**Background**

A consumer brand wants an entry-level round robot floor sweeper for people in small flats with hard floors, who want dust and crumbs gone without an app or any setting-up. It will be made under contract, 200,000 a year, by a plastics moulder with hand assembly lines. It should look like the brand's larger robots: white, with a raised round turret on top.

**Goals**

- Sweep a lane at least 190 mm wide, take up dust, sand and dry crumbs to 2 mm, and wipe the floor behind.
- Hold 50 g of sweepings, and be emptied by hand without tools.
- Travel at 0.15 to 0.3 m/s and, when it meets a wall or chair leg, be on its way again within 5 s.
- Run 24 minutes on a charge at a rated running power of 3.6 W.
- Start and stop with one button.
- Survive one run a day for a year without repair.

**Constraints**

- Pass under furniture with a 70 mm gap. Body at most 250 mm across, bristles not counted. Mass at most 600 g.
- Charge within 3 hours from any 5 V USB-C cable. The plug's grip may measure 12.35 x 6.5 mm and must not foul the body.
- With the dust container out, a child's finger 5.6 mm across must not reach any fast-moving part.
- Indoor use on dry tile, laminate and wood, with hair and grit about.
- Ex-works price at most US$8, without packaging.
- No mould may need more than two side slides, and the line has no station for programming electronics.

---

**Finding a way without sensing it**

The price and the missing programming station decide the layout. The usual answer is two wheel motors, bump switches and a processor. With a brush motor and a fan that makes four motors and a board to program. I want two motors, and steering that comes out of the mechanics.

So both drive wheels sit on one short axle in a carriage that turns freely about a vertical axis, 60 mm ahead of the body's centre. A vertical shaft down that axis drives the axle through a crown gear, so the drive also tries to turn the carriage. While the robot rolls, the tyres' grip must hold the carriage straight. When the body is blocked, the grip must fail and let it search.

With 27 mm tyres and a last stage of 10:17, the turning moment is 13.5/1.7 = 7.9 mm times the pull. The tyres stand 12.2 mm either side of the axis, so one carries 83% of the pull and the other 17%. I expect 1.9 N of the 4.9 N weight on them. At friction 0.6 the busier tyre holds 0.6 x 0.95 = 0.57 N, so the carriage holds to 0.57/0.83 = 0.7 N. Rolling and wiping should ask about 0.35 N. A wall asks more, one tyre skids, and the carriage turns until a way is free. Two idlers 100 mm behind let the body swing in like a trailer.

A 1:1 last stage loses: on a dusty floor at friction 0.4 it would hold to only 0.36 N, against 0.46 N with 10:17. Driving one wheel alone also loses, because its pull acts at 12.2 mm against the gears' 7.9 mm and the carriage would never settle. The axle lies in a rocker with 1.5° of tilt each way, so that both tyres share the load.

The full train is 10:50, 12:72 and 10:17, or 51:1. A size 130 brushed motor at 8,000 rpm gives 157 rpm at the axle and 0.22 m/s. At the vertical shaft, pulling 0.7 N takes 5.6 mN m. Two brushes at an estimated 4 mN m each take 2 x 4 x 5/9 = 4.4 mN m through their pulleys. That makes 10 mN m against a rated 13. A stall gives 70 mN m, or 70/3.5 = 20 N on the last pinion's teeth, so that stage is module 0.7 where the others are 0.5. A stall test has to show that its teeth hold.

The gears are acetal. The shaft and axle are steel with a 2.8 mm journal between 2 mm knurled seats, and each press ends at a step or at a neighbour's hub. The carriage's slim sleeve runs in a bearing 8.5 mm long and bears on a small steel washer, because friction there would spoil the steering.

**Brushes, dust and air**

The same motor drives both side brushes. Their axes are 67 mm either side of the middle, too far for a cheap row of gears, so I use two round rubber belts from 10 mm to 18 mm pitch diameter. The brushes turn at 148 rpm, and a caught brush makes its belt slip. They must sweep inward at the front, so one belt comes from a second pulley geared 1:1 to the first. The bristles reach 42 mm, which gives a lane of 2 x (67 + 42) = 218 mm. They leave about 50 mm between them, which the 60 mm suction slot covers.

The second motor drives a 46 mm impeller at 10,000 rpm. Standing on edge, its chamber would need over 55 mm of height. Even at the full 70 mm, less a 7 mm turret, lid, floor and 6 mm of ground clearance, only about 53 mm remains. So the fan lies flat on an upright motor and the dust tray steps over it. Air goes up through slot and chimney, down through the filter and impeller, and out at the rear. I estimate 1.8 L/s, which is 6 m/s through the 295 mm² slot; a 2 mm crumb falls at about 5 m/s. More air would break the 3.6 W limit, which is already split 2.1 W to the fan and 1.5 W to the drive.

The tray is clear polystyrene, so its filling shows once it is lifted out. Two foam rings seal it, squeezed from 2.5 to 1.8 mm by ribs under the lid. The lid turns on hooks that reach under the front panel, to an axis 11 mm ahead of the seam, so it opens 100° clear of the turret with no hinge in sight.

The wiping cloth hangs on a floating plate. The plate's weight and two weak springs press it down with 0.4 N, since more would eat into the 0.7 N of pull.

**Making and closing it**

At 200,000 a year every plastic piece is injection moulded. Shell, chassis and lid are ABS with 1.8 mm walls. The chassis needs no slide: the idler pins' seats are shaped by steel passing from above and below. The lid uses two slides, for its latch beads. Shaft, axle, idler pins and pulley pin are cold headed from wire, which beats turning at this number. Foam rings, filter cloth and mop are die cut.

I buy the motors, gear pin, belts, bristles, screws, washers, connectors and one 14500 lithium cell of 600 mAh. A latch of two inverters answers the button, so nothing is programmed. Each motor has a resettable fuse. The cell, charging and motor connectors are of three series that don't mate with each other. The two motor plugs do match, but their sockets stand 50 mm apart. The longer leads lie in forks on the floor and none crosses a turning joint.

The gearbox is built first. The carriage is closed last, because an anvil must bear the shaft's foot while gear and pulley are pressed on. Nearly everything then goes into the chassis from above or below, and it can be run open. The top lies face down with button, grille and tray in it; the bottom is turned over, lowered in and held by six screws. Brushes and cloth go on from outside and come off the same way. A worn belt means undoing the six screws and the main board's two.

**Against the brief**

- Lane: met, 218 mm against 190. Dust and crumbs to 2 mm: to be tested, with little air speed in hand; rice will probably stay. So will coarse sand, as a 1 mm grain falls at about 7 m/s; slot and chimney must be narrowed to speed up the air. Wiping: to be tested. The cloth is 126 mm wide and leaves 46 mm at each side of the lane, so the buyer must say whether it has to be wider.
- 50 g of sweepings: to be tested. About 90 ml lies below the chimney's mouth, enough for sandy dirt; fluff will pile higher.
- Emptying by hand: met, as the lid unlatches, the tray lifts out and its cover is only plugged in.
- Speed: met, 0.22 m/s between 0.15 and 0.3. Away from a wall within 5 s: to be tested, as it rests on tyre friction.
- Power: 3.6 W for the two motors as rated, which is the whole limit, so the drop sensors will break it unless fan or drive gives up as much. Run time: to be tested. A 400 mAh cell would last 1.48 Wh/3.6 W = 24.7 minutes when new, and fall short as it ages. If a year costs it 20%, 24 minutes ask 1.44 Wh/(0.8 x 3.7 V) = 0.49 Ah, so the cell is a 14500 of 600 mAh. Its 2.22 Wh give 37 minutes when new and 30 after that year, less what the drop sensors will draw.
- One button: met. A year of daily runs: to be tested, mainly the motors' brushes.
- Hair and grit: to be tested. The gears from motor to axle run in closed boxes and a disc closes the carriage's well, but hair can still wind round the side brushes and enter by the wheel slots.
- Height: met, 60 mm under a 70 mm gap. Body: met, 225 mm of 250; the bristles reach 19 mm beyond it. Mass: met, 495 g of 600 by estimate.
- Charging: 600 mAh at 300 mA is 2 hours plus the taper, about 2.5 of the 3 allowed; to be tested. A C-to-C cable gives 5 V only if each CC pin has a 5.1 kΩ resistor to ground, which the charging board doesn't show yet. Plug grip: met, with a recess nearly 13 mm wide and at least 7.2 mm high.
- Finger: met for the fan, as the slots over it are 4.2 mm wide. With the lid open, the hinge slots do lead towards the brush pulleys, which turn at only 148 rpm behind slipping belts. If the buyer counts that as fast, a wall must close the way.
- Turret and white body: met.
- Slides and programming: met, two slides at most and no program.
- Price: not costed, which must be done against the US$8 before release. Two motors, no bump sensors, belts and the simple board serve it; the larger cell adds to it, and the drop sensors will too.

Some weak spots stay open, the first above all. It can't see stairs and will drive off them, perhaps on to someone below, so safety near stairs is missed. Before release it must get drop sensors, which the model that follows still lacks, to stop the drive without a program. Their number, their places clear of the bristles and their circuit have to be worked out, and the stopping distance has to be tested, also in reverse, as the carriage can back the body up. The fan runs with the tray out, as there is no interlock; it needs a switch that the tray presses. Nothing shuts the inlet, so dust can fall back when the robot is carried tilted; the chimney needs a flap. A square 1 mm step would ask about 1.2 N to lift both idlers at once, more than the 0.7 N of pull, so only momentum carries it over; if trials show it sticking, the idlers must grow.

design.py (build123d, millimetres) builds the pieces and their assembly, and ends with product, the parts list, where each made piece names the folder of its shop programs. Its other words: bodies: what moves as one, the first standing still; joins: how the copies of a body hold; joints: a tree, each at 0 in the pose drawn; after: joints that move first; holds_by: the pair that keeps a setting, or hand, or load; lifted: off the floor for this move; flexible: thin and springy; stops: copies that meet at the end of a range; couples: gears, screws, belts and cables; rolls: how it runs on the floor; springs: their two ends; cables: drawn only; order: each copy with the way it comes from, and how far; show: about six seconds of the product at work; comes_out: pulls right out; along: threaded on before the wire is fixed; in_place: wound, tied or threaded where it sits; limbs: a latch, tab or flap that bends as part of its piece; yearly: how many are made in a year; spec: the ratings, loads, sizes and flows of such a product; turn: leaves its place by turning; drives: what moves each axis; tools: tool points with their payload. Part 1 of 3:

FILE: design.py
"""Round floor sweeper: bump-and-go drive, two belt-driven side brushes, a suction fan and a lift-out dust tray. It runs toward +y."""

import math

from build123d import *


# Moulding practice
WALL = 1.8  # outer shells
THIN = 1.4  # inner mouldings
RIB = 1.1
DRAFT = 1.0
FINE_DRAFT = 0.6  # ribs, bosses and bores
PLAY = 0.2  # between mouldings
LEAD = 0.3  # lead-in chamfers

# Body
BODY_R = 112.5
RIM_R = 111.8
RIM_EDGE = 1.8
TOP = 53
SPLIT = 11  # seam between top shell and chassis
BELLY = 6
BELLY_EDGE = 4
LIP_TOP = 14
UNDER = TOP - WALL
DECK = UNDER - WALL
FLOOR = BELLY + WALL
GROOVE_IN, GROOVE_OUT = 98.4, 102.3
GROOVE_Z = TOP - 2.5
NOTCH_Y, NOTCH_W, NOTCH_SLANT, NOTCH_R, NOTCH_EDGE = 5.6, 8, 19, 103.6, 1
SCOOP_Y, SCOOP_R, SCOOP_DEPTH = -84.3, 32.5, 7.4
SCOOP_FRONT = -87.4
SPRUE_Y, SPRUE_D = 31.5, 2.6  # a stub that the turret hides

# Lid
LID_R, LID_Y, LID_CORNER, SEAM = 93.8, 22.5, 8, 0.8
HINGE_X, NECK_W = 74, 13
HINGE_Y, HINGE_Z, LID_OPEN = LID_Y + 11, TOP - 5.5, 100
LID_GAP, LID_RESTS = 0.3, ((77, -44), (30, -85))  # clear of the deck but for two rests on each side
NECK_R, KNUCKLE_R, PIVOT_D, PIVOT_L, HINGE_SLOT = 12, 1.7, 3.2, 2.6, 24
NECK_RIB, NECK_RIB_R, NECK_AHEAD, NECK_RIB_ENDS = 1.5, 20, 7, (-12, -29, -29)
CRADLE_X, CRADLE_W = NECK_W / 2 + 1.3, 1.6
KEEPER_SCREW, KEEPER_W, KEEPER_HEEL, KEEPER_T, KEEPER_SEAT = (10.6, 5.4), 31, 11, 3.3, 1.2
LATCH_X, LATCH_Y, LATCH_W, LATCH_T, LATCH_TIP = 69.4, -45, 10, 1.3, 35.4
CATCH_Z, CATCH, BEAD, LATCH_PLAY, LATCH_BEND = 38.2, 0.7, 1.15, 0.08, 4.8

# Turret and button
TURRET_R, TURRET_TOP, CAP_R, CAP_RING_R = 19.5, 60, 15.3, 16.4
MOAT_R, MOAT_DEPTH = 22.5, 0.9
BUTTON_Y, BUTTON_D, BUTTON_HOLE = 56.8, 12.7, 13.3
BUTTON_FLANGE, BUTTON_TRAVEL, BUTTON_FLOAT = 15.4, 0.3, 0.5
RECESS_W, RECESS_Y, RECESS_END, RECESS_DEPTH = 15, 56.5, (20.6, 53), 1

# Grille
GRILLE_W, GRILLE_PROUD, VENT_W, VENT_PITCH, VENT_COLUMNS = 73, 0.3, 3.8, 6.1, 11
GRILLE_TOP, GRILLE_BACK, GRILLE_LAP, GRILLE_T, GRILLE_GUIDE_Z = 38, 108.5, 3, 1.6, 30
VENT_H, ROW_PITCH, VENT_ROWS = 2.6, 4.3, 5

# Screws: 2.6 x 8 for the case, 2.2 x 6.5 inside
CASE_SCREW, CASE_PILOT, CASE_BOSS = (2.6, 8), 2.1, 5.5
CASE_SCREW_R, CASE_SCREW_ANGLES, CASE_JOINT = 100.4, (62, 118, -7, 187, -58, 238), 37
SCREW, PILOT, CLEAR, BOSS, HEAD_ROOM, WASHER_T = (2.2, 6.5), 1.75, 2.5, 4.6, 5, 0.5

# Gear train: 10:50, 12:72 and 10:17 make 51:1
MODULE, SHIFT, BACKLASH, PRESSURE_ANGLE = 0.5, 0.3, 0.1, 20
CROWN_MODULE = 0.7  # the last stage is coarser, so that it bears a stall
MOTOR_TEETH, WHEEL_TEETH, PINION_TEETH, FINAL_TEETH, FOOT_TEETH, CROWN_TEETH = 10, 50, 12, 72, 10, 17
SHAFT_D, JOURNAL_D, RUN_BORE, GEAR_HUB = 2, 2.8, 2.2, 5  # the step from journal to seat stops each press
PRESS_BORE, GEAR_BORE, SEAT_LEAD = 1.94, 1.98, 0.2  # acetal is stretched only 1%, and the knurl carries the torque
SWIVEL_Y = 60
GEAR_OFFSET = MODULE * (PINION_TEETH + FINAL_TEETH) / 2
MOTOR_OFFSET = GEAR_OFFSET + MODULE * (MOTOR_TEETH + WHEEL_TEETH) / 2
BOX_Z, BOX_TOP = 28.8, 36.8
BOX_FLOOR, COVER_TOP = BOX_Z + THIN, BOX_TOP + THIN
LOW_GEAR_Z, HIGH_GEAR_Z, GEAR_SEAT_Z, GEAR_FACE = 30.4, 34.4, 33.7, 2.2
BOX_R, NOSE_R, NOSE_Y = 19.4, 14, 32.5  # inside the gear case
BOX_LEGS, LEG_Z = ((0, -32), (-20.5, 28), (20.5, 28)), 16
COVER_SCREWS = ((0, -22.6), (-20.3, 16), (20.3, 16))
GEAR_PIN_L, COMPOUND_WEB = 10, 1.2
GATE_R, GATE_ROOM = 4.2, 0.6  # the compound gear's gate, and the cover's step over it

# Size 130 motor, with a short single-ended shaft
MOTOR_D, MOTOR_FLAT, MOTOR_L = 20.1, 15.1, 25
MOTOR_BOSS, MOTOR_TAIL, MOTOR_SHAFT = (6.15, 1.7), (10, 2.3), 6
MOTOR_Z, TAG_X, TAG_Z, TAG_L = 32, 3.5, -22, 2
MOTOR_HUB_Z, BLIND_END = 34.2, 0.8  # pinion and impeller have blind bores, and stop on the shaft's tip
MOTOR_TIP = MOTOR_Z + MOTOR_SHAFT
SUMP_FLOOR, SUMP_GAP = MOTOR_Z - MOTOR_L - MOTOR_TAIL[1], 0.6
SUMP_Z = SUMP_FLOOR - WALL

# Swivel and wheels
AXLE_Z, WHEEL_X, WHEEL_W, WHEEL_RIM_D, FLANGE_T, WHEEL_BOSS = 13.5, 8.8, 6, 22, 0.8, 0.5
AXLE_L = 2 * (WHEEL_X + WHEEL_W)
ROCK, TRUNNION_D, END_PLAY = 1.5, 2, 0.1
DISC_R, DISC_Z, WELL_R = 24, 4.1, 24.8
CARRIER, CARRIER_TOP, CARRIER_SCREW_Y, CARRIER_RIB = (16.2, 19), 23.8, 14.8, 2.8
SLEEVE_D, SLEEVE_TOP, THRUST_RING, THRUST_Z = 4.8, GEAR_SEAT_Z - PLAY, 6.8, 24
SWIVEL_BOSS = SLEEVE_D + PLAY + 2 * 1.3
THRUST_WASHER, WASHER = (5.3, 10, 1), (3.2, 7, WASHER_T)  # ISO 7089 M5 and M3
SHAFT_Z, SHAFT_L, PINION_L = 17.6, 26.1, 4.6
CROWN_FACE, CROWN_X = (5.9, 7.2), CROWN_MODULE * (FOOT_TEETH / 2 + SHIFT + 1.3)  # inner and outer radius of the teeth, and their root
CROWN_T = 1.2  # the plate behind the teeth
IDLER_X, IDLER_Y, IDLER_D, IDLER_W = 77, -40, 20, 8
IDLER_PIN_L, IDLER_SEAT = 18, 7
ARCH_W = IDLER_W + 1.4 + 2 * THIN

# Side brushes and their belts
BRUSH_X, BRUSH_R, BRUSH_ANGLE = 67, 42, 37
TUFT_STEP, TUFT_STRANDS, TUFT_W = 33.5, 6, 12.6
TUFT_ANGLES = [fan + k * TUFT_STEP for fan in (0, 120, 240) for k in (-1, 0, 1)]
TUFT_D, TUFT_ROOT, TUFT_Z, TUFT_DROOP = 2.4, 5.5, 3.8, 10
HUB_R, HUB_Z, HUB_T, HUB_TOP, HEX, HEX_TIP = 12, 2.1, 4.4, 12.4, 6.5, 2.8
CLICK, CLICK_Z, CLICK_W, SLIT_Y, SLIT_W = 0.4, 4.4, 3, 1.45, 1.2  # barbs on the hexagon's two prongs
HUB_WAIST = CLICK_Z + CLICK + 0.03
JOURNALS, TOWER_Z, STUB_D, STUB_FLAT = (8.6, 7), 14, 5.6, 2.2
BELT_D, BELT_Z, DRIVE_PITCH_R, BRUSH_PITCH_R = 1.2, 42, 5, 9
PULLEY_Z, PULLEY_H, PULLEY_TEETH, PULLEY_FACE = COVER_TOP + 0.3, 5.2, 28, 2
REVERSER_X = -MODULE * PULLEY_TEETH
PIN_HEAD, PIN_L = (3.6, 0.8), 8.3  # of the reversing pulley
PIN_Z = PULLEY_Z + PULLEY_H - PIN_HEAD[1] - PIN_L

# Suction: floor slot, tray, filter and fan. The fan draws some 1.8 L/s, which is 6 m/s up slot and chimney; a 2 mm crumb falls at 5
SLOT, SLOT_Y, SLOT_Z, SLOT_FLARE = (60, 5), -14, 2.5, 0.7
LIP, LIP_Y, LIP_ROOT, LIP_GROOVE = (70, 1, 7.2), -23, 7.6, (1.1, 3)
TRAY_R, TRAY_X, TRAY_Y, TRAY_CORNER = 85, 66, -3, 8
TRAY_Z, TRAY_TOP, TRAY_WALL, TRAY_GAP, COVER_T = 9.6, 49, 1.3, 0.7, 1.2
TRAY_RESTS, TRAY_WELL_TOP, TRAY_WELL_T = ((54, -11), (50, -60)), 42.4, 1.9
BAY_X, BAY_Y, SHELF_Z, CHIMNEY_TOP = 37, -25, 42.8, 33
GRIP_X, GRIP_Y, GRIP_BAY, COLLAR_Z = 81.5, -24, (27, -36, 3), 43.5  # the bay: width, rear and front
FILTER_Y, FILTER_D, FILTER_OPEN, FILTER_T, FILTER_TOP = -55.5, 51, 47, 1, 46.6
SEAL_T, SEAL_W = 2.5, 3  # soft PU foam, squeezed 28% by some 4 N in all
FAN_Y, IMPELLER_D, BLADES, EYE_D, GUARD_GAP = -60, 46, 9, 24, 4.2
IMPELLER_Z, BLADE_TOP, SHROUD_TOP = 32.7, MOTOR_TIP + BLIND_END, 41
CUP_TOP, CUP_RIBS = 30, (38, 142, 218, 322)
CLIP_W, CLIP_ROOT, CLIP_TOP, CLIP_CATCH = 5, 19, 33.4, 0.6  # two hooks over the fan motor's shoulder
CLIP_Z = MOTOR_Z + 0.25  # their undersides leave room for the longest can
VOLUTE = ((27, -60), (30, 60), (33, 180))  # radius and angle from the tongue to the outlet
SHROUD_SCREWS, SHROUD_EARS = ((30.5, -89.5), (-28, -33)), ((28, -92.8), (-25, -36))

# Mop: it floats, and its weight and two springs press it on the floor with 0.4 N
MOP_R, MOP_X, MOP_Y, MOP_T = 92, 63, -40, 1.5
MOP_DROP, MOP_LIFT = 1.5, 1.3
MOP_POST_X, MOP_POST_Y = 19.5, -62
SPRING_WIRE, SPRING_D, SPRING_COILS, SPRING_FREE, SPRING_FITTED = 0.35, 5.9, 13, 12.5, 10  # 0.06 N/mm
PLATE_TOP = MOP_T + WALL
SPRING_TOP = PLATE_TOP + SPRING_FITTED
MOP_POST_TOP = SPRING_TOP + THIN + MOP_DROP
HOOK_PAD, HOOK_X, HOOK_Y = (20, 30, 0.8), 38, -60  # moulded hook tape; the cloth's own pile is the loop side

# Electrics
CELL_D, CELL_L, CELL_Y, TAPE, CELL_RIB_X = 14.5, 52, 12, (30, 8, 1), 16.5
CELL_Z = FLOOR + TAPE[2] + CELL_D / 2
BOARD, BOARD_Y, BOARD_Z, BOARD_T = (74, 40), 55.5, 44.8, 1.2
BOARD_SCREWS, BOARD_PEG, PEG_D = ((-13, 47.5), (13, 47.5)), (0, 71), 2
BOARD_TOP, BOARD_EDGE = BOARD_Z + BOARD_T, BOARD_Y - BOARD[1] / 2
SWITCH_W, SWITCH_BODY, SWITCH_H, PLUNGER_D = 6, 2.6, 3.1, 3
# Two-way sockets of three series that don't mate with each other: width, depth, height and pitch
JST_PH, JST_EH, JST_ZH = (5.9, 7.6, 4.8, 2), (7.5, 8.2, 4.3, 2.5), (6, 6, 3.7, 1.5)
SOCKETS = {"cell": (-32.5, JST_EH), "fan": (-24.3, JST_PH), "drive": (25.5, JST_PH), "usb": (33, JST_ZH)}
PLUG_OUT, WIRE_D = 2, 1
USB_ANGLE, USB_EDGE_R, USB_Z, USB_BOARD, USB_SCREWS = -21, 110.1, 14.2, (23, 15), ((-8.2, 7), (8.2, 7))
USB_SHELL, USB_MOUTH, USB_OVERHANG = (8.94, 6.8, 3.2), (8.34, 2.56), 1.2  # USB Type-C receptacle
USB_PORT, USB_RECESS, USB_PADS = (9.8, 4), (13, 7.2), ((-1.5, 12.6), (1.5, 12.6))
FAN_WIRE_GAP = (-35.5, -86)
WIRE_FORKS = (((38, 60), 0), ((30, 92), 42), ((84, 12), 45), ((-62, 14), 100), ((-90, -8), 0), ((-66, -66), 48))  # place and heading

UPRIGHT = (Align.CENTER, Align.CENTER, Align.MIN)
SIDES = (1, -1)


def level(z):
    return Plane.XY.offset(z)


def polar(radius, angle):
    return radius * math.cos(math.radians(angle)), radius * math.sin(math.radians(angle))


def lean(height, angle=DRAFT):
    return abs(height) * math.tan(math.radians(angle))


def drafted(builder, amount, angle=DRAFT, mode=Mode.ADD):
    """Extrudes the last sketch with draft: it narrows away from the sketch, or widens if the angle is negative."""
    plane = builder.pending_face_planes[0]
    neutral = Plane(plane.origin, z_dir=plane.z_dir * math.copysign(1, amount))
    prisms = extrude(amount=amount, dir=plane.z_dir, mode=Mode.PRIVATE).solids()
    solids = [p.draft([f for f in p.faces() if abs(f.normal_at().dot(plane.z_dir)) < 0.01], neutral, angle) for p in prisms]
    return add(solids, mode=mode)


def post(d, root, tip, mode=Mode.ADD):
    """A drafted boss or cored hole between two heights, d across at its tip."""
    radii = (d / 2 + lean(tip - root, FINE_DRAFT), d / 2)
    with Locations((0, 0, min(root, tip))):
        Cone(*(radii if tip > root else radii[::-1]), abs(tip - root), align=UPRIGHT, mode=mode)


def disc(d, z0, z1, mode=Mode.ADD):
    with Locations((0, 0, min(z0, z1))):
        Cylinder(d / 2, abs(z1 - z0), align=UPRIGHT, mode=mode)


def lead_in(d, mouth, end, lead):
    radii = (d / 2 + lead, d / 2 - lead)
    with Locations((0, 0, mouth if end > mouth else mouth - 2 * lead)):
        Cone(*(radii if end > mouth else radii[::-1]), 2 * lead, align=UPRIGHT, mode=Mode.SUBTRACT)


def bore(d, mouth, end, lead=LEAD):
    """A parallel hole with a lead-in at its mouth."""
    disc(d, mouth, end, Mode.SUBTRACT)
    lead_in(d, mouth, end, lead)


def pilot(d, mouth, end):
    """A drafted hole with a lead-in, d across at half its depth."""
    post(d - lean(end - mouth, FINE_DRAFT), mouth, end, Mode.SUBTRACT)
    lead_in(d, mouth, end, LEAD)


def half_section(*corners):
    """The section of a round piece from corners (radius, height) or (radius, height, rounding)."""
    with BuildSketch(Plane.XZ) as section:
        with BuildLine():
            Polyline([c[:2] for c in corners], close=True)
        make_face()
        for r, z, size in (c for c in corners if len(c) == 3):
            fillet(section.vertices().sort_by_distance((r, z, 0))[0], size)
    return section.sketch


def d_outline(radius, front, corner, half_width=None, grow=0.0):
    """A circle cut off at y = front, and at both sides, with round corners."""
    with BuildSketch() as outline:
        Circle(radius + grow)
        with Locations((0, front + grow)):
            Rectangle(2 * ((half_width or 2 * radius) + grow), 3 * radius, align=(Align.CENTER, Align.MAX), mode=Mode.INTERSECT)
        fillet([v for v in outline.vertices() if abs(v.Y - front - grow) < 0.01 or half_width], corner + grow)
    return outline.sketch


def tray_outline(grow=0.0):
    return d_outline(TRAY_R, TRAY_Y, TRAY_CORNER, TRAY_X, grow)


def motor_outline(grow=0.0):
    with BuildSketch() as outline:
        Circle(MOTOR_D / 2 + grow)
        Rectangle(2 * MOTOR_D, MOTOR_FLAT + 2 * grow, mode=Mode.INTERSECT)
    return outline.sketch


def skirt_cone(grow):
    """All that lies inside the skirt's face."""
    return revolve(half_section((0, SPLIT), (BODY_R + grow, SPLIT), (RIM_R + grow, TOP), (0, TOP)), Axis.Z, mode=Mode.PRIVATE)


def recess_outline(width):
    x, y = RECESS_END
    with BuildSketch() as outline:
        SlotArc(Edge.make_three_point_arc((-x, y), (0, RECESS_Y), (x, y)), width)
    return outline.sketch


def gear_case_outline(grow=0.0):
    """Round the final gear and, tangent to it, round the motor."""
    slant = math.degrees(math.asin((BOX_R - NOSE_R) / NOSE_Y))
    (x0, y0), (x1, y1) = polar(BOX_R + grow, slant), polar(NOSE_R + grow, slant)
    with BuildSketch() as outline:
        with BuildLine():
            ThreePointArc((-x0, y0), (0, -BOX_R - grow), (x0, y0))
            Line((x0, y0), (x1, y1 + NOSE_Y))
            ThreePointArc((x1, y1 + NOSE_Y), (0, NOSE_Y + NOSE_R + grow), (-x1, y1 + NOSE_Y))
            Line((-x1, y1 + NOSE_Y), (-x0, y0))
        make_face()
    return outline.sketch


def volute_outline(grow=0.0):
    """The fan chamber's inside, with the diffuser that leads past the grille."""
    tongue, crest, outlet = (Vector(*polar(r, a)) + Vector(0, FAN_Y) for r, a in VOLUTE)
    half = GRILLE_W / 2 - 1
    with BuildSketch() as outline:
        with BuildLine():
            ThreePointArc(tongue, crest, outlet)
            Polyline(outlet, (-half - 1.5, -120), (half, -120), (half, -100), tongue)
        make_face()
        fillet(outline.vertices().sort_by_distance(tongue)[0], 3)
        fillet(outline.vertices().sort_by_distance(outlet)[0], 20)
        fillet(outline.vertices().sort_by_distance((half, -100, 0))[0], 3)
        if grow:
            offset(amount=grow, kind=Kind.INTERSECTION)
    return outline.sketch


def volute_wall():
    with BuildSketch() as outline:
        add(volute_outline(THIN + 0.1))
        add(volute_outline(), mode=Mode.SUBTRACT)
        Circle(GRILLE_BACK - PLAY, mode=Mode.INTERSECT)
    return outline.sketch


def gear_outline(teeth, shift, phase=0.0, module=MODULE):
    """Involute teeth, with the middle of one at the angle phase."""
    alpha = math.radians(PRESSURE_ANGLE)
    pitch = module * teeth / 2
    base, tip, root = pitch * math.cos(alpha), pitch + module * (1 + shift), pitch - module * (1.25 - shift)
    thick = module * (math.pi / 2 + 2 * shift * math.tan(alpha)) - BACKLASH / 2

    def half(radius):
        roll = math.acos(min(1, base / radius))
        return math.degrees(thick / (2 * pitch) + math.tan(alpha) - alpha - math.tan(roll) + roll)

    start, step, edges = max(base, root), 360 / teeth, []
    radii = (start, start + 0.4 * (tip - start), tip)
    for k in range(teeth):
        middle = phase + k * step
        for side in SIDES:
            edges.append(Edge.make_three_point_arc(*(polar(r, middle + side * half(r)) for r in radii)))
            if start > root:
                edges.append(Edge.make_line(polar(root, middle + side * half(root)), polar(start, middle + side * half(root))))
        edges.append(Edge.make_line(polar(tip, middle - half(tip)), polar(tip, middle + half(tip))))
        edges.append(Edge.make_line(polar(root, middle + half(root)), polar(root, middle + step - half(root))))
    face = Face(Wire(edges))
    return face if face.normal_at().Z > 0 else -face


def side_notches(end, grow=0.0):
    """What the two slanted notches take out of the rim, from the seam up or down to the height end."""
    far = min(end, GROOVE_Z) if not grow else end
    inner = [(0, SPLIT), (NOTCH_R - grow, SPLIT), (NOTCH_R - grow - lean(far - SPLIT), far)]
    groove = [((GROOVE_IN + GROOVE_OUT) / 2, far), ((GROOVE_IN + GROOVE_OUT) / 2, end)] if far != end else []
    with BuildPart() as notches:
        with BuildSketch(level(SPLIT)):
            with Locations(*(Location((side * BODY_R, NOTCH_Y), -side * NOTCH_SLANT) for side in SIDES)):
                Rectangle(32, NOTCH_W + 2 * grow)
        drafted(notches, end - SPLIT, -1.2 * DRAFT)
        revolve(half_section(*inner, *groove, (0, end)), Axis.Z, mode=Mode.SUBTRACT)
    return notches.part


def notch_blends():
    """What rounds the rim's top edge on both flanks of each notch."""
    half = NOTCH_W / 2 + lean(TOP - SPLIT, 1.2 * DRAFT) + NOTCH_EDGE - 0.1
    with BuildPart() as blends:
        for side in SIDES:
            with BuildSketch(Plane(Location((side * BODY_R, NOTCH_Y, TOP + 0.02 - NOTCH_EDGE), -side * NOTCH_SLANT) * Plane.YZ.location)):
                Rectangle(2 * half, 2 * NOTCH_EDGE, align=(Align.CENTER, Align.MIN))
                with GridLocations(2 * half, 0, 2, 1):
                    Circle(NOTCH_EDGE, mode=Mode.SUBTRACT)
            extrude(amount=16, both=True)
        disc(GROOVE_IN + GROOVE_OUT, GROOVE_Z, TOP + 2 * NOTCH_EDGE, Mode.SUBTRACT)
    return blends.part


def notch_walls():
    with BuildPart() as walls:
        add(side_notches(UNDER + 0.5, WALL))
        revolve(half_section((0, SPLIT), (BODY_R - WALL / 2, SPLIT), (RIM_R - WALL / 2, UNDER + 0.5), (0, UNDER + 0.5)), Axis.Z, mode=Mode.INTERSECT)
        disc(2 * (GROOVE_OUT + 0.5), GROOVE_Z - 0.5, TOP, Mode.SUBTRACT)
    return walls.part


def scoop(grow, front, top):
    """The dish of the finger notch, behind y = front and under the height top."""
    with BuildPart() as dish:
        with Locations((0, SCOOP_Y, TOP - SCOOP_DEPTH + SCOOP_R)):
            Sphere(SCOOP_R + grow, rotation=(0, 90, 90))
        with BuildSketch(level(top)):
            with Locations((0, front)):
                Rectangle(3 * SCOOP_R, SCOOP_R, align=(Align.CENTER, Align.MAX))
        drafted(dish, -2 * SCOOP_DEPTH, mode=Mode.INTERSECT)
    return dish.part


def scoop_backing():
    with BuildPart() as backing:
        add(scoop(WALL, 6 - TRAY_R, UNDER + 0.3))
        inner, outer = GROOVE_IN - 0.5, GROOVE_OUT + 0.5
        revolve(half_section((inner, GROOVE_Z - 0.5), (outer, GROOVE_Z - 0.5), (outer, TOP), (inner, TOP)), Axis.Z, mode=Mode.SUBTRACT)
    return backing.part


def tray_opening(grow=0.0):
    """The tray's way through the deck; at each side a bay for a finger and the hinge's ribs, and one for the latch."""
    wide, rear, front = GRIP_BAY
    with BuildSketch() as outline:
        add(tray_outline(TRAY_GAP + grow))
        with Locations(*((side * (GRIP_X - wide / 2), (rear + front) / 2) for side in SIDES)):
            RectangleRounded(wide + 2 * grow, front - rear + 2 * grow, 3 + grow)
        with Locations((0, LATCH_Y - LATCH_W / 2 - 1.6 - grow)):
            Rectangle(2 * (LATCH_X + PLAY + grow), 2 * LATCH_W, align=(Align.CENTER, Align.MIN))
    return outline.sketch


def tray_well_outline(grow=0.0):
    """Round the tray and the bays for finger and latch, along the idlers' arches."""
    wide, rear, front = GRIP_BAY
    with BuildSketch() as outline:
        add(tray_outline(0.3 + grow))
        with Locations(*((side * (GRIP_X - wide / 2), (rear + front) / 2) for side in SIDES)):
            RectangleRounded(wide + 2 * grow, front - rear + 2 * grow, 3 + grow)
        with Locations((0, LATCH_Y - LATCH_W / 2 - 1.7 - grow)):
            Rectangle(2 * (IDLER_X - ARCH_W / 2 - 0.1 + grow), 2 * LATCH_W, align=(Align.CENTER, Align.MIN))
    return outline.sketch


def hinge_slots(grow=0.0):
    with BuildSketch() as outline:
        with Locations(*((side * HINGE_X, LID_Y + WALL - HINGE_SLOT / 2) for side in SIDES)):
            Rectangle(NECK_W + 2 * PIVOT_L + 1 + 2 * grow, HINGE_SLOT + 2 * grow)
    return outline.sketch


KEEPER_SCREWS = [(side * HINGE_X + way * KEEPER_SCREW[0], HINGE_Y + KEEPER_SCREW[1]) for side in SIDES for way in SIDES]
CASE_SCREWS = [polar(CASE_SCREW_R, a) for a in CASE_SCREW_ANGLES]
MOP_POSTS = [(side * MOP_POST_X, MOP_POST_Y) for side in SIDES]
BRUSH_PLACES = [(side * BRUSH_X, SWIVEL_Y) for side in SIDES]
USB_PLACE = Location(polar(USB_EDGE_R, USB_ANGLE), USB_ANGLE + 90)  # its y runs inward from the board's outer edge
USB_MIDDLE = USB_Z + BOARD_T + USB_SHELL[2] / 2


def make_top_shell():
    with BuildPart() as shell:
        # Panel, border groove, rim and skirt
        revolve(half_section(
            (0, TOP), (GROOVE_IN, TOP, 0.7), (GROOVE_IN + 0.4, GROOVE_Z), (GROOVE_OUT - 0.3, GROOVE_Z), (GROOVE_OUT, TOP, 0.4), (RIM_R, TOP, RIM_EDGE),
            (BODY_R, SPLIT), (BODY_R - WALL, SPLIT), (RIM_R - WALL, UNDER, 0.8), (GROOVE_OUT + WALL, UNDER), (GROOVE_OUT + WALL - 0.3, GROOVE_Z - WALL),
            (GROOVE_IN - THIN + 0.2, GROOVE_Z - WALL), (GROOVE_IN - THIN, UNDER), (0, UNDER)), Axis.Z)
        # Side notches
        add(notch_walls())
        add(side_notches(TOP + 1), mode=Mode.SUBTRACT)
        add(notch_blends(), mode=Mode.SUBTRACT)
        # Deck under the lid, turret seat and the back of the button recess
        with BuildSketch(level(UNDER)):
            add(d_outline(LID_R, LID_Y, LID_CORNER, grow=WALL))
            with Locations((0, LID_Y)):
                Circle(MOAT_R + 1.3)
        extrude(amount=-WALL)
        with BuildSketch(level(UNDER)):
            add(recess_outline(RECESS_W + 2.6))
        extrude(amount=-RECESS_DEPTH)
        # Collar round the tray, and the plates under which the lid's beads catch
        with BuildSketch(level(DECK)):
            add(tray_opening(THIN + 0.2))
        drafted(shell, COLLAR_Z - DECK)
        with BuildSketch(level(COLLAR_Z)):
            with Locations((0, LATCH_Y)), GridLocations(2 * (LATCH_X + PLAY + THIN / 2), 0, 2, 1):
                Rectangle(THIN, LATCH_W + 1)
        drafted(shell, CATCH_Z - COLLAR_Z)
        add(scoop_backing())
        with BuildSketch(level(UNDER)):
            add(tray_opening())
        drafted(shell, LATCH_TIP - UNDER, -DRAFT, Mode.SUBTRACT)
        # Lid recess, turret pocket and moat
        with BuildSketch(level(UNDER)):
            add(d_outline(LID_R, LID_Y, LID_CORNER, grow=SEAM / 2))
            with Locations((0, LID_Y)):
                Circle(TURRET_R + PLAY)
        extrude(amount=WALL, mode=Mode.SUBTRACT)
        with BuildSketch(level(UNDER)):
            add(d_outline(LID_R, LID_Y, LID_CORNER, grow=SEAM / 2))
            with Locations((0, LID_Y)):
                Circle(TURRET_R + PLAY, mode=Mode.SUBTRACT)
            with Locations(*((side * x, y) for x, y in LID_RESTS for side in SIDES)):
                Circle(2, mode=Mode.SUBTRACT)
        extrude(amount=-LID_GAP, mode=Mode.SUBTRACT)
        fillet([e for e in shell.edges().filter_by(GeomType.LINE).filter_by(Axis.X) if abs(e.center().Z - TOP) < 0.01 and abs(e.center().Y - LID_Y) < SEAM], 0.5)
        with Locations((0, LID_Y)):
            disc(2 * MOAT_R, TOP - MOAT_DEPTH, TOP, Mode.SUBTRACT)
            disc(2 * (TURRET_R - THIN - 0.4), UNDER, UNDER + 1.2)  # pilot ring for the turret
            disc(2 * (TURRET_R - THIN - 0.4 - RIB), UNDER, TOP, Mode.SUBTRACT)
            bore(CLEAR, UNDER, DECK)
        with Locations((0, SPRUE_Y)):
            post(SPRUE_D, UNDER, TOP)
        # Finger notch
        add(scoop(0, SCOOP_FRONT, TOP + 1), mode=Mode.SUBTRACT)
        # Button recess and hole
        with BuildSketch(level(TOP)):
            add(recess_outline(RECESS_W))
        drafted(shell, -RECESS_DEPTH, 10, Mode.SUBTRACT)
        with Locations((0, BUTTON_Y)):
            bore(BUTTON_HOLE, UNDER - RECESS_DEPTH, TOP)
        with BuildSketch(level(UNDER - RECESS_DEPTH)):  # ribs beside the button's flats
            with Locations(*((side * (BUTTON_FLANGE / 2 - 0.4 + PLAY + RIB / 2), BUTTON_Y) for side in SIDES)):
                Rectangle(RIB, 5)
        extrude(amount=-2)
        # Hinge slots, a cradle on each side of each neck, and the keepers' bosses
        with BuildSketch(level(UNDER)):
            add(hinge_slots())
        drafted(shell, COLLAR_Z - UNDER, -DRAFT, Mode.SUBTRACT)
        with BuildSketch(level(UNDER)):
            with Locations(*((side * HINGE_X + way * CRADLE_X, LID_Y + SEAM) for side in SIDES for way in SIDES)):
                Rectangle(CRADLE_W, HINGE_Y + KEEPER_HEEL - LID_Y - SEAM, align=(Align.CENTER, Align.MIN))
        drafted(shell, HINGE_Z - UNDER)
        with BuildSketch(Plane.YZ):  # the seats flare to the rear, the way the pins come in
            SlotCenterPoint(Vector(HINGE_Y, HINGE_Z) - Vector(*polar(1.2, 55)), (HINGE_Y, HINGE_Z), PIVOT_D + PLAY)
        extrude(amount=HINGE_X + NECK_W, both=True, mode=Mode.SUBTRACT)
        with Locations(*KEEPER_SCREWS):
            post(BOSS, UNDER, HINGE_Z - KEEPER_SEAT)
            pilot(PILOT, HINGE_Z - KEEPER_SEAT, UNDER + 0.3)
        # Case screw bosses, tied to the skirt
        with BuildSketch(level(UNDER)):
            with Locations(*(Location(polar((CASE_SCREW_R + RIM_R) / 2, a), a) for a in CASE_SCREW_ANGLES)):
                Rectangle(RIM_R - CASE_SCREW_R - 2, RIB + 0.2)
            Circle(GROOVE_OUT + 0.3, mode=Mode.SUBTRACT)
        drafted(shell, CASE_JOINT + 4 - UNDER, FINE_DRAFT)
        with Locations(*CASE_SCREWS):
            post(CASE_BOSS, GROOVE_Z - WALL, CASE_JOINT)
            pilot(CASE_PILOT, CASE_JOINT, GROOVE_Z - WALL)
        # Two crossed ribs whose saddles close the cell's cradle
        with BuildSketch(level(DECK)):
            with Locations(*((side * CELL_RIB_X, CELL_Y) for side in SIDES)):
                Rectangle(THIN + 0.2, CELL_D - 1)
                Rectangle(7, THIN + 0.2)
        drafted(shell, CELL_Z + 5 - DECK, FINE_DRAFT)
        with Locations((0, CELL_Y, CELL_Z)):
            Cylinder(CELL_D / 2 + 0.1, CELL_L, rotation=(0, 90, 0), mode=Mode.SUBTRACT)
        # A channel for each end of the grille's flange
        flange = GRILLE_W / 2 + GRILLE_LAP + PLAY
        with BuildSketch(level(UNDER)):
            Circle(RIM_R - 0.6)
            Circle(GRILLE_BACK - 0.1 - THIN, mode=Mode.SUBTRACT)
            Rectangle(2 * (flange + THIN), BODY_R, align=(Align.CENTER, Align.MAX), mode=Mode.INTERSECT)
            Rectangle(2 * flange, BODY_R, align=(Align.CENTER, Align.MAX), mode=Mode.SUBTRACT)
        drafted(shell, GRILLE_GUIDE_Z - UNDER, FINE_DRAFT)
        with BuildSketch(level(UNDER)):
            Circle(GRILLE_BACK - 0.1)
            Circle(GRILLE_BACK - 0.1 - THIN, mode=Mode.SUBTRACT)
            Rectangle(2 * (flange + THIN), BODY_R, align=(Align.CENTER, Align.MAX), mode=Mode.INTERSECT)
            Rectangle(2 * (flange - 2), BODY_R, align=(Align.CENTER, Align.MAX), mode=Mode.SUBTRACT)
        drafted(shell, GRILLE_GUIDE_Z - UNDER, FINE_DRAFT)
        # Grille window
        with BuildSketch(Plane.XZ.offset(GROOVE_OUT - 1)) as window:
            with Locations((0, SPLIT - 1)):
                Trapezoid(GRILLE_W + 2 * PLAY + 2 * lean(GRILLE_TOP - SPLIT), GRILLE_TOP + PLAY - SPLIT + 1, 90 - DRAFT, align=(Align.CENTER, Align.MIN))
            fillet(window.vertices().group_by(Axis.Y)[-1], 3)
        extrude(amount=15, mode=Mode.SUBTRACT)
        # Charging port
        with BuildSketch(Plane(USB_PLACE * Plane.XZ.location)) as port:
            with Locations((0, SPLIT - 1)):
                Trapezoid(USB_PORT[0] + 0.3, USB_MIDDLE + USB_PORT[1] / 2 - SPLIT + 1, 90 - DRAFT, align=(Align.CENTER, Align.MIN))
            fillet(port.vertices().group_by(Axis.Y)[-1], 1.5)
        extrude(amount=4, mode=Mode.SUBTRACT)
        with BuildSketch(level(SPLIT)):  # recess for a USB Type-C plug's grip, 12.35 x 6.5, so that the plug seats
            with Locations(USB_PLACE * Pos(0, -USB_OVERHANG - 0.25)):
                Rectangle(USB_RECESS[0], 4, align=(Align.CENTER, Align.MAX))
        drafted(shell, USB_MIDDLE + USB_RECESS[1] / 2 - SPLIT, FINE_DRAFT, Mode.SUBTRACT)
    return shell.part


def clip_windows():
    """The way up through the sump to the underside of each hook on the fan motor's cup."""
    with BuildPart() as windows:
        with BuildSketch(level(CLIP_Z)):
            with Locations((0, FAN_Y)), GridLocations(MOTOR_D + PLAY - 1.6, 0, 2, 1):
                Rectangle(1.6, CLIP_W + PLAY)
        drafted(windows, SUMP_Z - CLIP_Z, -FINE_DRAFT)
    return windows.part


def make_chassis():
    """The bottom section"""
    lip_r = BODY_R - WALL - PLAY
    with BuildPart() as chassis:
        # Floor, rounded edge and locating lip
        revolve(half_section(
            (0, BELLY), (BODY_R - 0.1, BELLY, BELLY_EDGE), (BODY_R, SPLIT), (lip_r, SPLIT), (lip_r - 0.05, LIP_TOP - 0.6), (lip_r - 0.45, LIP_TOP),
            (lip_r - THIN, LIP_TOP), (lip_r - THIN - 0.15, FLOOR, 1), (0, FLOOR)), Axis.Z)
        # Side notches, and gaps in the lip for them and for the grille
        with BuildSketch(level(FLOOR)):
            with Locations(*(Location((side * BODY_R, NOTCH_Y), -side * NOTCH_SLANT) for side in SIDES)):
                Rectangle(32, NOTCH_W + 2 * WALL)
            Circle(lip_r - 0.5, mode=Mode.INTERSECT)
            Circle(NOTCH_R - WALL, mode=Mode.SUBTRACT)
        drafted(chassis, SPLIT - FLOOR)
        add(side_notches(BELLY - 1), mode=Mode.SUBTRACT)
        add(side_notches(LIP_TOP + 1, WALL + 0.4), mode=Mode.SUBTRACT)
        with Locations((0, -BODY_R, SPLIT)):
            Box(GRILLE_W + 2 * GRILLE_LAP + 1.5, 30, 5, align=UPRIGHT, mode=Mode.SUBTRACT)
        # A sump under each motor
        motors = ((0, SWIVEL_Y + MOTOR_OFFSET), (0, FAN_Y))
        with BuildSketch(level(BELLY)):
            with Locations(*motors):
                add(motor_outline(SUMP_GAP - 0.1 + WALL))
        drafted(chassis, SUMP_Z - BELLY, 8)
        with BuildSketch(level(FLOOR)):
            with Locations(*motors):
                add(motor_outline(SUMP_GAP))
        drafted(chassis, SUMP_FLOOR - FLOOR, 8, Mode.SUBTRACT)
        # Suction nozzle with its flared mouth
        with BuildSketch(level(BELLY)):
            with Locations((0, SLOT_Y)):
                SlotOverall(*(size + 2 * (WALL + 0.3) for size in SLOT))
        drafted(chassis, SLOT_Z - BELLY, 3)
        with BuildSketch(level(FLOOR)):
            with Locations((0, SLOT_Y)):
                SlotOverall(*SLOT)
        drafted(chassis, SLOT_Z - FLOOR, -DRAFT, Mode.SUBTRACT)
        with BuildSketch(level(SLOT_Z)):
            with Locations((0, SLOT_Y)):
                SlotOverall(*(size + 2 * SLOT_FLARE for size in SLOT))
        drafted(chassis, 2.5, 20, Mode.SUBTRACT)
        # Groove for the inlet lip, wider than the strip and with a lead-in
        groove, mouth = LIP_GROOVE[0], LIP_ROOT - LIP_GROOVE[1]
        for root, end in ((BELLY, mouth), (FLOOR, TRAY_Z)):
            with BuildSketch(level(root)):
                with Locations((0, LIP_Y)):
                    RectangleRounded(LIP[0] + 2 * THIN, groove + 2 * (RIB + 0.1), 1)
            drafted(chassis, end - root)
        with Locations((0, LIP_Y, mouth)):
            Box(LIP[0], *LIP_GROOVE, align=UPRIGHT, mode=Mode.SUBTRACT)
        with BuildSketch(level(mouth)):
            with Locations((0, LIP_Y)):
                Rectangle(LIP[0] + 2 * LEAD, groove + 2 * LEAD)
        drafted(chassis, 0.7, 30, Mode.SUBTRACT)
        # The tray's well shuts the inside off, up to the shell's collar; the fan chamber fills its gap at the rear
        with BuildSketch(level(FLOOR)):
            add(tray_well_outline(TRAY_WELL_T))
            add(tray_well_outline(), mode=Mode.SUBTRACT)
            add(volute_outline(THIN + PLAY), mode=Mode.SUBTRACT)
        drafted(chassis, TRAY_WELL_TOP - FLOOR, FINE_DRAFT)
        with BuildSketch(level(FLOOR)):
            add(tray_outline(TRAY_WELL_T + 0.1))
            add(tray_outline(0.5), mode=Mode.SUBTRACT)
            add(volute_outline(2 * THIN), mode=Mode.INTERSECT)
            add(volute_outline(THIN / 2), mode=Mode.SUBTRACT)
        drafted(chassis, LIP_TOP - PLAY - FLOOR, FINE_DRAFT)
        with Locations(*((side * x, y) for x, y in TRAY_RESTS for side in SIDES)):
            post(2.4, FLOOR, TRAY_Z)
        # Kerb of the fan chamber, with a gap for the leads outside the well, and the shroud's bosses
        with BuildSketch(level(FLOOR)):
            add(volute_wall())
        drafted(chassis, LIP_TOP - FLOOR, FINE_DRAFT)
        with BuildSketch(level(FLOOR)):
            with Locations(FAN_WIRE_GAP):
                Rectangle(4, 3.4)
        drafted(chassis, LIP_TOP - FLOOR, -DRAFT, Mode.SUBTRACT)
        with Locations(*SHROUD_SCREWS):
            post(BOSS, FLOOR, LIP_TOP)
            pilot(PILOT, LIP_TOP, FLOOR)
        # Fan motor's cup: four ribs hold the can square, and two hooks hold it down
        with BuildSketch(level(FLOOR)):
            with Locations((0, FAN_Y)):
                add(motor_outline(SUMP_GAP + THIN + 0.3))
                add(motor_outline(SUMP_GAP), mode=Mode.SUBTRACT)
            with Locations((0, FAN_Y - MOTOR_FLAT / 2)):
                Rectangle(2 * TAG_X + 3.5, 6, mode=Mode.SUBTRACT)
        drafted(chassis, CUP_TOP - FLOOR, FINE_DRAFT)
        with Locations((0, FAN_Y)), Locations(*(polar(MOTOR_D / 2 + 0.98, a) for a in CUP_RIBS)):
            disc(2, SUMP_FLOOR, CUP_TOP - 2)
            with Locations((0, 0, CUP_TOP - 2)):
                Cone(1, 0.5, 1.5, align=UPRIGHT)
        with BuildSketch(level(CLIP_ROOT)):
            with Locations((0, FAN_Y)), GridLocations(MOTOR_D + 1, CLIP_W + 1, 2, 2):
                Rectangle(5, 1.2)
        drafted(chassis, CUP_TOP - CLIP_ROOT, -DRAFT, Mode.SUBTRACT)
        nose, back = MOTOR_D / 2 - CLIP_CATCH, MOTOR_D / 2 + SUMP_GAP + THIN
        hook = [(nose, FLOOR), (back + 0.3, FLOOR), (back, MOTOR_Z), (back - 0.5, CLIP_TOP), (MOTOR_D / 2 + 0.1, CLIP_TOP), (nose, CLIP_Z + 0.35)]
        for side in SIDES:
            with BuildSketch(Plane.XZ.offset(-FAN_Y)):
                Polygon(*[(side * x, z) for x, z in hook][::side], align=None)
            extrude(amount=CLIP_W / 2 - 0.3, both=True)
        add(clip_windows(), mode=Mode.SUBTRACT)
        # Pockets for the mop's springs; its posts slide through their roofs
        with Locations(*MOP_POSTS):
            post(SPRING_D + 0.5 + 2 * THIN, FLOOR, SPRING_TOP + THIN)
            post(SPRING_D + 0.5, BELLY, SPRING_TOP, Mode.SUBTRACT)
            bore(BOSS + 0.4, SPRING_TOP, SPRING_TOP + THIN, 0.15)
        # Swivel well and gearbox bosses
        with Locations((0, SWIVEL_Y)):
            post(2 * (WELL_R + 1.3), FLOOR, BOX_Z)
            post(2 * WELL_R, BELLY, BOX_Z, Mode.SUBTRACT)
            with Locations(*BOX_LEGS):
                post(BOSS, FLOOR, LEG_Z)
                pilot(PILOT, LEG_Z, FLOOR)
        # Brush towers, each with two lands for its spindle
        low, high = ((d + PLAY) / 2 for d in JOURNALS)
        with Locations(*BRUSH_PLACES):
            disc(2 * (HUB_R + 1), BELLY, FLOOR, Mode.SUBTRACT)
            add(revolve(half_section(
                (HUB_R + 1, FLOOR), (HUB_R + 0.9, TOWER_Z), (low + 0.04, TOWER_Z), (low, TOWER_Z + 3), (high + 0.4, COVER_TOP - 3.3), (high + 0.04, COVER_TOP - 2.9),
                (high, COVER_TOP + 0.1), (high + WALL, COVER_TOP + 0.1), (low + THIN, TOWER_Z + WALL, 0.6), (HUB_R + 0.8 + WALL, TOWER_Z + WALL, 1),
                (HUB_R + 1 + WALL, FLOOR)), Axis.Z, mode=Mode.PRIVATE))
        # Idler arches: each pin lies under a seat in the cheek and over a seat in the block beyond it
        for side in SIDES:
            centre = (side * IDLER_X, IDLER_Y)
            with BuildSketch(level(FLOOR)):
                with Locations(centre):
                    RectangleRounded(ARCH_W, IDLER_D + 2 + 2 * THIN, 2)
            drafted(chassis, IDLER_D + 1 + THIN - FLOOR, FINE_DRAFT)
            with BuildSketch(level(FLOOR)):
                with Locations((side * (IDLER_X + THIN / 2), IDLER_Y)):
                    Rectangle(IDLER_PIN_L + THIN, SHAFT_D + 2 * THIN)
            drafted(chassis, IDLER_D / 2 + 2.6 - FLOOR)
            with BuildSketch(level(BELLY)):
                with Locations(centre):
                    RectangleRounded(IDLER_W + 1.2, IDLER_D + 2, 0.8)
            drafted(chassis, IDLER_D + 1 - BELLY, FINE_DRAFT, Mode.SUBTRACT)
            for way, start, end in ((-1, -IDLER_SEAT, IDLER_SEAT), (1, -IDLER_PIN_L / 2 - 0.3, -IDLER_SEAT), (1, IDLER_SEAT, IDLER_PIN_L / 2 + 0.1)):
                with BuildSketch(Plane.YZ.offset(side * (IDLER_X + start))):
                    with Locations((IDLER_Y, IDLER_D / 2)):
                        Circle(PRESS_BORE / 2)
                        Polygon(*[(way * y * (PRESS_BORE / 2 + 0.03 * z), way * z) for y, z in ((1, 0), (1, 4.5), (-1, 4.5), (-1, 0))], align=None)
                extrude(amount=side * (end - start), mode=Mode.SUBTRACT)
        # Cell cradle, with a stop at each end
        with BuildSketch(level(FLOOR)):
            with Locations((0, CELL_Y)):
                with GridLocations(2 * CELL_RIB_X, 0, 2, 1):
                    Rectangle(RIB + 0.2, CELL_D + 4)
                with GridLocations(CELL_L + 0.6 + THIN, 0, 2, 1):
                    Rectangle(THIN, CELL_D - 2)
        drafted(chassis, CELL_Z - 0.5 - FLOOR, FINE_DRAFT)
        with Locations((0, CELL_Y, CELL_Z)):
            Cylinder(CELL_D / 2 + 0.1, CELL_L, rotation=(0, 90, 0), mode=Mode.SUBTRACT)
        # Wire forks
        with BuildSketch(level(FLOOR)):
            with Locations(*(Location(place, heading) for place, heading in WIRE_FORKS)), GridLocations(2 * WIRE_D + 2.8, 0, 2, 1):
                Rectangle(2, RIB + 0.2)
        drafted(chassis, 5, FINE_DRAFT)
        # Bosses for the charging board, and the tongue under its port
        with Locations(USB_PLACE), Locations(*USB_SCREWS):
            post(BOSS, FLOOR, USB_Z)
            pilot(PILOT, USB_Z, FLOOR)
        with BuildSketch(level(SPLIT)):
            with Locations(USB_PLACE * Pos(0, -PLAY)):
                Rectangle(USB_PORT[0] - 0.1, USB_OVERHANG + 0.05, align=(Align.CENTER, Align.MAX))
        drafted(chassis, USB_MIDDLE - USB_PORT[1] / 2 - SPLIT)
        with BuildSketch(level(SPLIT)):
            with Locations(USB_PLACE):
                Rectangle(USB_PORT[0] - 1, 1.6)
        extrude(amount=LIP_TOP - 0.1 - SPLIT)
        # Case screw pillars, each with a socket for its boss
        with Locations(*CASE_SCREWS):
            post(CASE_BOSS + 2 * THIN + 0.2, FLOOR, CASE_JOINT + 1.5)
            bore(CASE_BOSS + 0.3, CASE_JOINT + 1.5, CASE_JOINT)
            post(CASE_BOSS + 0.1, BELLY, CASE_JOINT - WALL, Mode.SUBTRACT)
            disc(CASE_SCREW[0] + 0.3, CASE_JOINT - WALL, CASE_JOINT, Mode.SUBTRACT)
    return chassis.part


def neck_slab(x, width):
    """The drafted thickness of a gooseneck or of one of its ribs."""
    with BuildPart() as slab:
        with BuildSketch(level(UNDER)):
            with Locations((x, 0)):
                Rectangle(width, LID_R)
        drafted(slab, HINGE_Z - NECK_RIB_R - 1 - UNDER, FINE_DRAFT)
    return slab.part


def neck_rib(x, end):
    """Backs the hook, and runs out under the lid at y = end."""
    rise, middle, tail = UNDER - HINGE_Z, NECK_R + WALL / 2, end - HINGE_Y
    heel, toe = polar(NECK_RIB_R, 200), NECK_AHEAD - lean(NECK_RIB_R)
    foot = (toe, -math.sqrt(NECK_RIB_R**2 - toe**2))
    with BuildPart() as rib:
        with BuildSketch(Plane((x, HINGE_Y, HINGE_Z), x_dir=(0, 1, 0), z_dir=(1, 0, 0))):
            with BuildLine():
                Polyline((-middle, 0), (-middle, rise), (tail, rise), (tail, rise - 0.5), heel)
                RadiusArc(heel, foot, -NECK_RIB_R)
                Polyline(foot, (NECK_AHEAD, 0), (0, 0), (0, -middle))
                RadiusArc((0, -middle), (-middle, 0), middle)
            make_face()
        extrude(amount=NECK_RIB, both=True)
        add(neck_slab(x, NECK_RIB), mode=Mode.INTERSECT)
    return rib.part


def gooseneck(side):
    """A ribbed hook that reaches round the panel's edge to the pivot, with a pin on each side. Its straight arm is the lid's stop."""
    x, pin, outer, rise = side * HINGE_X, KNUCKLE_R, NECK_R + WALL, UNDER - HINGE_Z
    back, ahead = pin + lean(NECK_R, FINE_DRAFT), pin - lean(NECK_R, FINE_DRAFT)
    section = Plane((x, HINGE_Y, HINGE_Z), x_dir=(0, 1, 0), z_dir=(1, 0, 0))
    with BuildPart() as neck:
        with BuildSketch(section):
            with BuildLine():
                Polyline((-NECK_R, 0), (-NECK_R - lean(rise), rise), (-outer - lean(rise), rise), (-outer, 0))
                RadiusArc((-outer, 0), (ahead, -math.sqrt(outer**2 - ahead**2)), -outer)
                Line((ahead, -math.sqrt(outer**2 - ahead**2)), (pin, 0))
                ThreePointArc((pin, 0), (0, pin), (-pin, 0))
                Line((-pin, 0), (-back, -math.sqrt(NECK_R**2 - back**2)))
                RadiusArc((-back, -math.sqrt(NECK_R**2 - back**2)), (-NECK_R, 0), NECK_R)
            make_face()
        extrude(amount=NECK_W, both=True)
        add(neck_slab(x, NECK_W), mode=Mode.INTERSECT)
        add([neck_rib(x + side * k * (NECK_W - NECK_RIB) / 2, end) for k, end in zip((-1, 0, 1), NECK_RIB_ENDS)])
        with BuildSketch(section):
            Circle(PIVOT_D / 2)
        extrude(amount=NECK_W / 2 + PIVOT_L, both=True)
        chamfer([neck.faces().sort_by(Axis.X)[k].edge() for k in (0, -1)], LEAD)
    return neck.part


def make_lid():
    with BuildPart() as lid:
        with BuildSketch(level(UNDER)):
            add(d_outline(LID_R, LID_Y, LID_CORNER, grow=-SEAM / 2))
        extrude(amount=WALL)
        fillet(lid.faces().sort_by(Axis.Z)[-1].edges(), 0.5)
        # The rear half of the turret's moat
        with Locations((0, LID_Y)):
            disc(2 * MOAT_R, TOP - MOAT_DEPTH, TOP, Mode.SUBTRACT)
            disc(2 * (TURRET_R + 1.2), UNDER, TOP, Mode.SUBTRACT)
        # The seam is 0.7 wider over each hook
        with Locations(*((side * HINGE_X, HINGE_Y - NECK_R - lean(UNDER - HINGE_Z), UNDER) for side in SIDES)):
            Box(NECK_W, 2, WALL, align=(Align.CENTER, Align.MIN, Align.MIN), mode=Mode.SUBTRACT)
        add([gooseneck(side) for side in SIDES])
        # Ribs that stiffen it and hold the tray down on its seals
        with BuildSketch(level(UNDER)):
            add(tray_outline(-3))
            add(tray_outline(-3 - RIB), mode=Mode.SUBTRACT)
            with Locations((0, TRAY_Y - 3.5)), GridLocations(44, 0, 2, 1):
                Rectangle(RIB, TRAY_R - 13.1, align=(Align.CENTER, Align.MAX))
        extrude(amount=TRAY_TOP + COVER_T - UNDER)
        # A latch tab beside each end of the tray; its bead leads in at 35 degrees and holds at 50
        with BuildSketch(level(UNDER)):
            with Locations((0, LATCH_Y)), GridLocations(2 * LATCH_X - LATCH_T, 0, 2, 1):
                Rectangle(LATCH_T, LATCH_W)
        drafted(lid, LATCH_TIP - UNDER, FINE_DRAFT)
        crest = CATCH_Z - CATCH / math.tan(math.radians(50)) - LATCH_PLAY
        corners = ((-0.3, crest + (BEAD + 0.3) / math.tan(math.radians(50))), (BEAD, crest), (BEAD, crest - 0.2), (-0.3, LATCH_TIP))
        for side in SIDES:
            with BuildSketch(Plane.XZ.offset(-LATCH_Y)):
                Polygon(*[(side * (LATCH_X + out), z) for out, z in corners][::-side], align=None)
            extrude(amount=LATCH_W / 2 - 1, both=True)
    return lid.part

def make_hinge_keeper():
    """A fork that closes both bearings of a hinge from below; its origin is on the hinge axis"""
    with BuildPart() as keeper:
        with BuildSketch(level(-KEEPER_T)) as outline:
            with Locations((0, KEEPER_HEEL)):
                Rectangle(KEEPER_W, KEEPER_HEEL + PIVOT_D + 0.3, align=(Align.CENTER, Align.MAX))
            with Locations((0, NECK_AHEAD + 0.7)):
                Rectangle(NECK_W + 0.6, 2 * KEEPER_HEEL, align=(Align.CENTER, Align.MAX), mode=Mode.SUBTRACT)
            fillet(outline.vertices(), 0.6)
        drafted(keeper, KEEPER_T)
        Cylinder((PIVOT_D + PLAY) / 2, KEEPER_W + 1, rotation=(0, 90, 0), mode=Mode.SUBTRACT)
        with Locations((0, KEEPER_SCREW[1])), GridLocations(2 * KEEPER_SCREW[0], 0, 2, 1):
            bore(BOSS + PLAY, 0, -KEEPER_SEAT, 0.15)
            disc(CLEAR, 0, -KEEPER_T, Mode.SUBTRACT)
    return keeper.part


def make_turret():
    shoulder, inside = TURRET_TOP - 0.7, TURRET_R - THIN - 0.2
    with BuildPart() as turret:
        revolve(half_section(
            (0, TURRET_TOP), (CAP_R, TURRET_TOP, 0.4), (CAP_R + 0.1, shoulder - 0.4), (CAP_RING_R - 0.1, shoulder - 0.4), (CAP_RING_R, shoulder),
            (TURRET_R - 0.7, shoulder, 2.4), (TURRET_R, UNDER), (inside, UNDER), (inside - 0.6, shoulder - WALL, 1), (CAP_R - 0.9, shoulder - WALL),
            (CAP_R - 1.5, TURRET_TOP - 1.6), (0, TURRET_TOP - 1.6)), Axis.Z)
        post(BOSS, TURRET_TOP - 1.6, UNDER)
        pilot(PILOT, UNDER, TURRET_TOP - 1.6)
    return turret.part


def make_button():
    """Lies on the switch with its flange clear of the panel, so that the closed case can never hold the switch down."""
    flange = UNDER - RECESS_DEPTH - BUTTON_FLOAT
    with BuildPart() as button:
        revolve(half_section(
            (0, TOP), (BUTTON_D / 2, TOP, 0.5), (BUTTON_D / 2 + 0.05, flange), (BUTTON_FLANGE / 2 + 0.6, flange), (BUTTON_FLANGE / 2 + 0.6, flange - 1),
            (BUTTON_D / 2 - 1.1, flange - 1), (BUTTON_D / 2 - 1.2, TOP - THIN), (0, TOP - THIN)), Axis.Z)
        with BuildSketch(level(flange)):  # two flats on the flange keep the symbol upright
            with GridLocations(BUTTON_FLANGE - 0.8 + 4, 0, 2, 1):
                Rectangle(4, BUTTON_FLANGE)
        extrude(amount=-1, mode=Mode.SUBTRACT)
        post(2.2, TOP - THIN, BOARD_TOP + SWITCH_H)  # stem on the switch
        with BuildSketch(level(TOP)):  # sunk power symbol
            SlotArc(Edge.make_three_point_arc(polar(3.2, 128), (0, -3.2), polar(3.2, 52)), 1)
            with Locations((0, 2.1)):
                SlotOverall(4.6, 1, rotation=90)
        extrude(amount=-0.25, mode=Mode.SUBTRACT)
    return button.part


def make_grille():
    bottom, flange = SPLIT + 0.1, RIM_R - WALL + 0.1
    high, middle = GRILLE_TOP - bottom, (GRILLE_TOP + bottom) / 2
    back = Plane.XZ.offset(GROOVE_OUT - 3)
    with BuildPart() as pocket:  # hollow behind the face
        with BuildSketch(back):
            with Locations((0, middle)):
                RectangleRounded(GRILLE_W - 2 * THIN, high - 2 * THIN, 1.8)
        drafted(pocket, 16)
        add(skirt_cone(GRILLE_PROUD - GRILLE_T), mode=Mode.INTERSECT)
    with BuildPart() as lap:  # flange that lies behind the skirt
        with BuildSketch(back):
            with Locations((0, bottom - 0.1)):
                Rectangle(GRILLE_W + 2 * GRILLE_LAP, high + GRILLE_LAP, align=(Align.CENTER, Align.MIN))
        extrude(amount=16)
        disc(2 * flange, SPLIT - 1, TOP, Mode.INTERSECT)
    with BuildPart() as grille:
        with BuildSketch(back) as face:
            with Locations((0, middle)):
                Rectangle(GRILLE_W + 0.1, high + 0.1)
            fillet(face.vertices().group_by(Axis.Y)[-1], 3)
        drafted(grille, 16)
        add(skirt_cone(GRILLE_PROUD), mode=Mode.INTERSECT)
        add(lap.part)
        disc(2 * GRILLE_BACK, SPLIT - 1, TOP, Mode.SUBTRACT)
        add(pocket.part, mode=Mode.SUBTRACT)
        with BuildSketch(back):
            with Locations((0, middle)), GridLocations(VENT_PITCH, ROW_PITCH, VENT_COLUMNS, VENT_ROWS):
                RectangleRounded(VENT_W, VENT_H, 0.8)
        extrude(amount=16, mode=Mode.SUBTRACT)
    return grille.part


def make_gearbox_base():
    """Carries motor, gears and swivel, and closes the swivel's well; its origin is under the swivel axis"""
    with BuildPart() as base:
        with BuildSketch(level(BOX_Z)):
            Circle(WELL_R + 1.3)
            add(gear_case_outline(THIN + 0.5))
            with Locations(*COVER_SCREWS):
                Circle(BOSS / 2 + 0.6)
            for x, y in BOX_LEGS:
                SlotCenterPoint((0.85 * x, 0.85 * y), (x, y), HEAD_ROOM + 2 * THIN + 0.6)
        extrude(amount=THIN)
        # Wall round the gears, with the cover's bosses
        with BuildSketch(level(BOX_FLOOR)):
            add(gear_case_outline(THIN))
            with Locations(*COVER_SCREWS):
                Circle(BOSS / 2 + 0.1)
            add(gear_case_outline(), mode=Mode.SUBTRACT)
        drafted(base, BOX_TOP - BOX_FLOOR)
        with Locations(*COVER_SCREWS):
            pilot(PILOT, BOX_TOP, BOX_FLOOR - 0.3)
        # Legs, each with a socket for its boss
        with Locations(*BOX_LEGS):
            post(HEAD_ROOM + 2 * 1.2, BOX_Z, LEG_Z - 1)
            bore(BOSS + 0.25, LEG_Z - 1, LEG_Z)
            post(HEAD_ROOM - 0.2, BOX_FLOOR, LEG_Z + THIN, Mode.SUBTRACT)
            disc(CLEAR, LEG_Z, LEG_Z + THIN, Mode.SUBTRACT)
        # Motor socket
        with BuildSketch(level(BOX_FLOOR)):
            with Locations((0, MOTOR_OFFSET)):
                add(motor_outline(THIN))
        drafted(base, MOTOR_Z + THIN - BOX_FLOOR)
        with BuildSketch(level(BOX_Z)):
            with Locations((0, MOTOR_OFFSET)):
                add(motor_outline(THIN))
        drafted(base, -4)
        with BuildSketch(level(MOTOR_Z - 3)):
            with Locations((0, MOTOR_OFFSET)):
                add(motor_outline(-0.02))
        extrude(amount=3, mode=Mode.SUBTRACT)
        with BuildSketch(level(MOTOR_Z - 3)):
            with Locations((0, MOTOR_OFFSET)):
                add(motor_outline(-0.02))
        drafted(base, -5, -3, Mode.SUBTRACT)
        with Locations((0, MOTOR_OFFSET)):
            bore(MOTOR_BOSS[0] + 0.1, MOTOR_Z, MOTOR_Z + THIN)
        # Seat of the gear pin; the compound gear stands on its top, 0.7 clear of the motor's boss
        with Locations((0, GEAR_OFFSET)):
            disc(BOSS, COVER_TOP - GEAR_PIN_L - 1, LOW_GEAR_Z)
            bore(SHAFT_D - 0.02, LOW_GEAR_Z, COVER_TOP - GEAR_PIN_L)
        # Long, greased swivel bearing, which reaches up into the final gear and has the sleeve's draft
        post(SWIVEL_BOSS, BOX_Z, THRUST_Z + THRUST_WASHER[2])
        post(SWIVEL_BOSS, BOX_FLOOR, SLEEVE_TOP)
        post(SLEEVE_D + PLAY, THRUST_Z + THRUST_WASHER[2], SLEEVE_TOP, Mode.SUBTRACT)
    return base.part
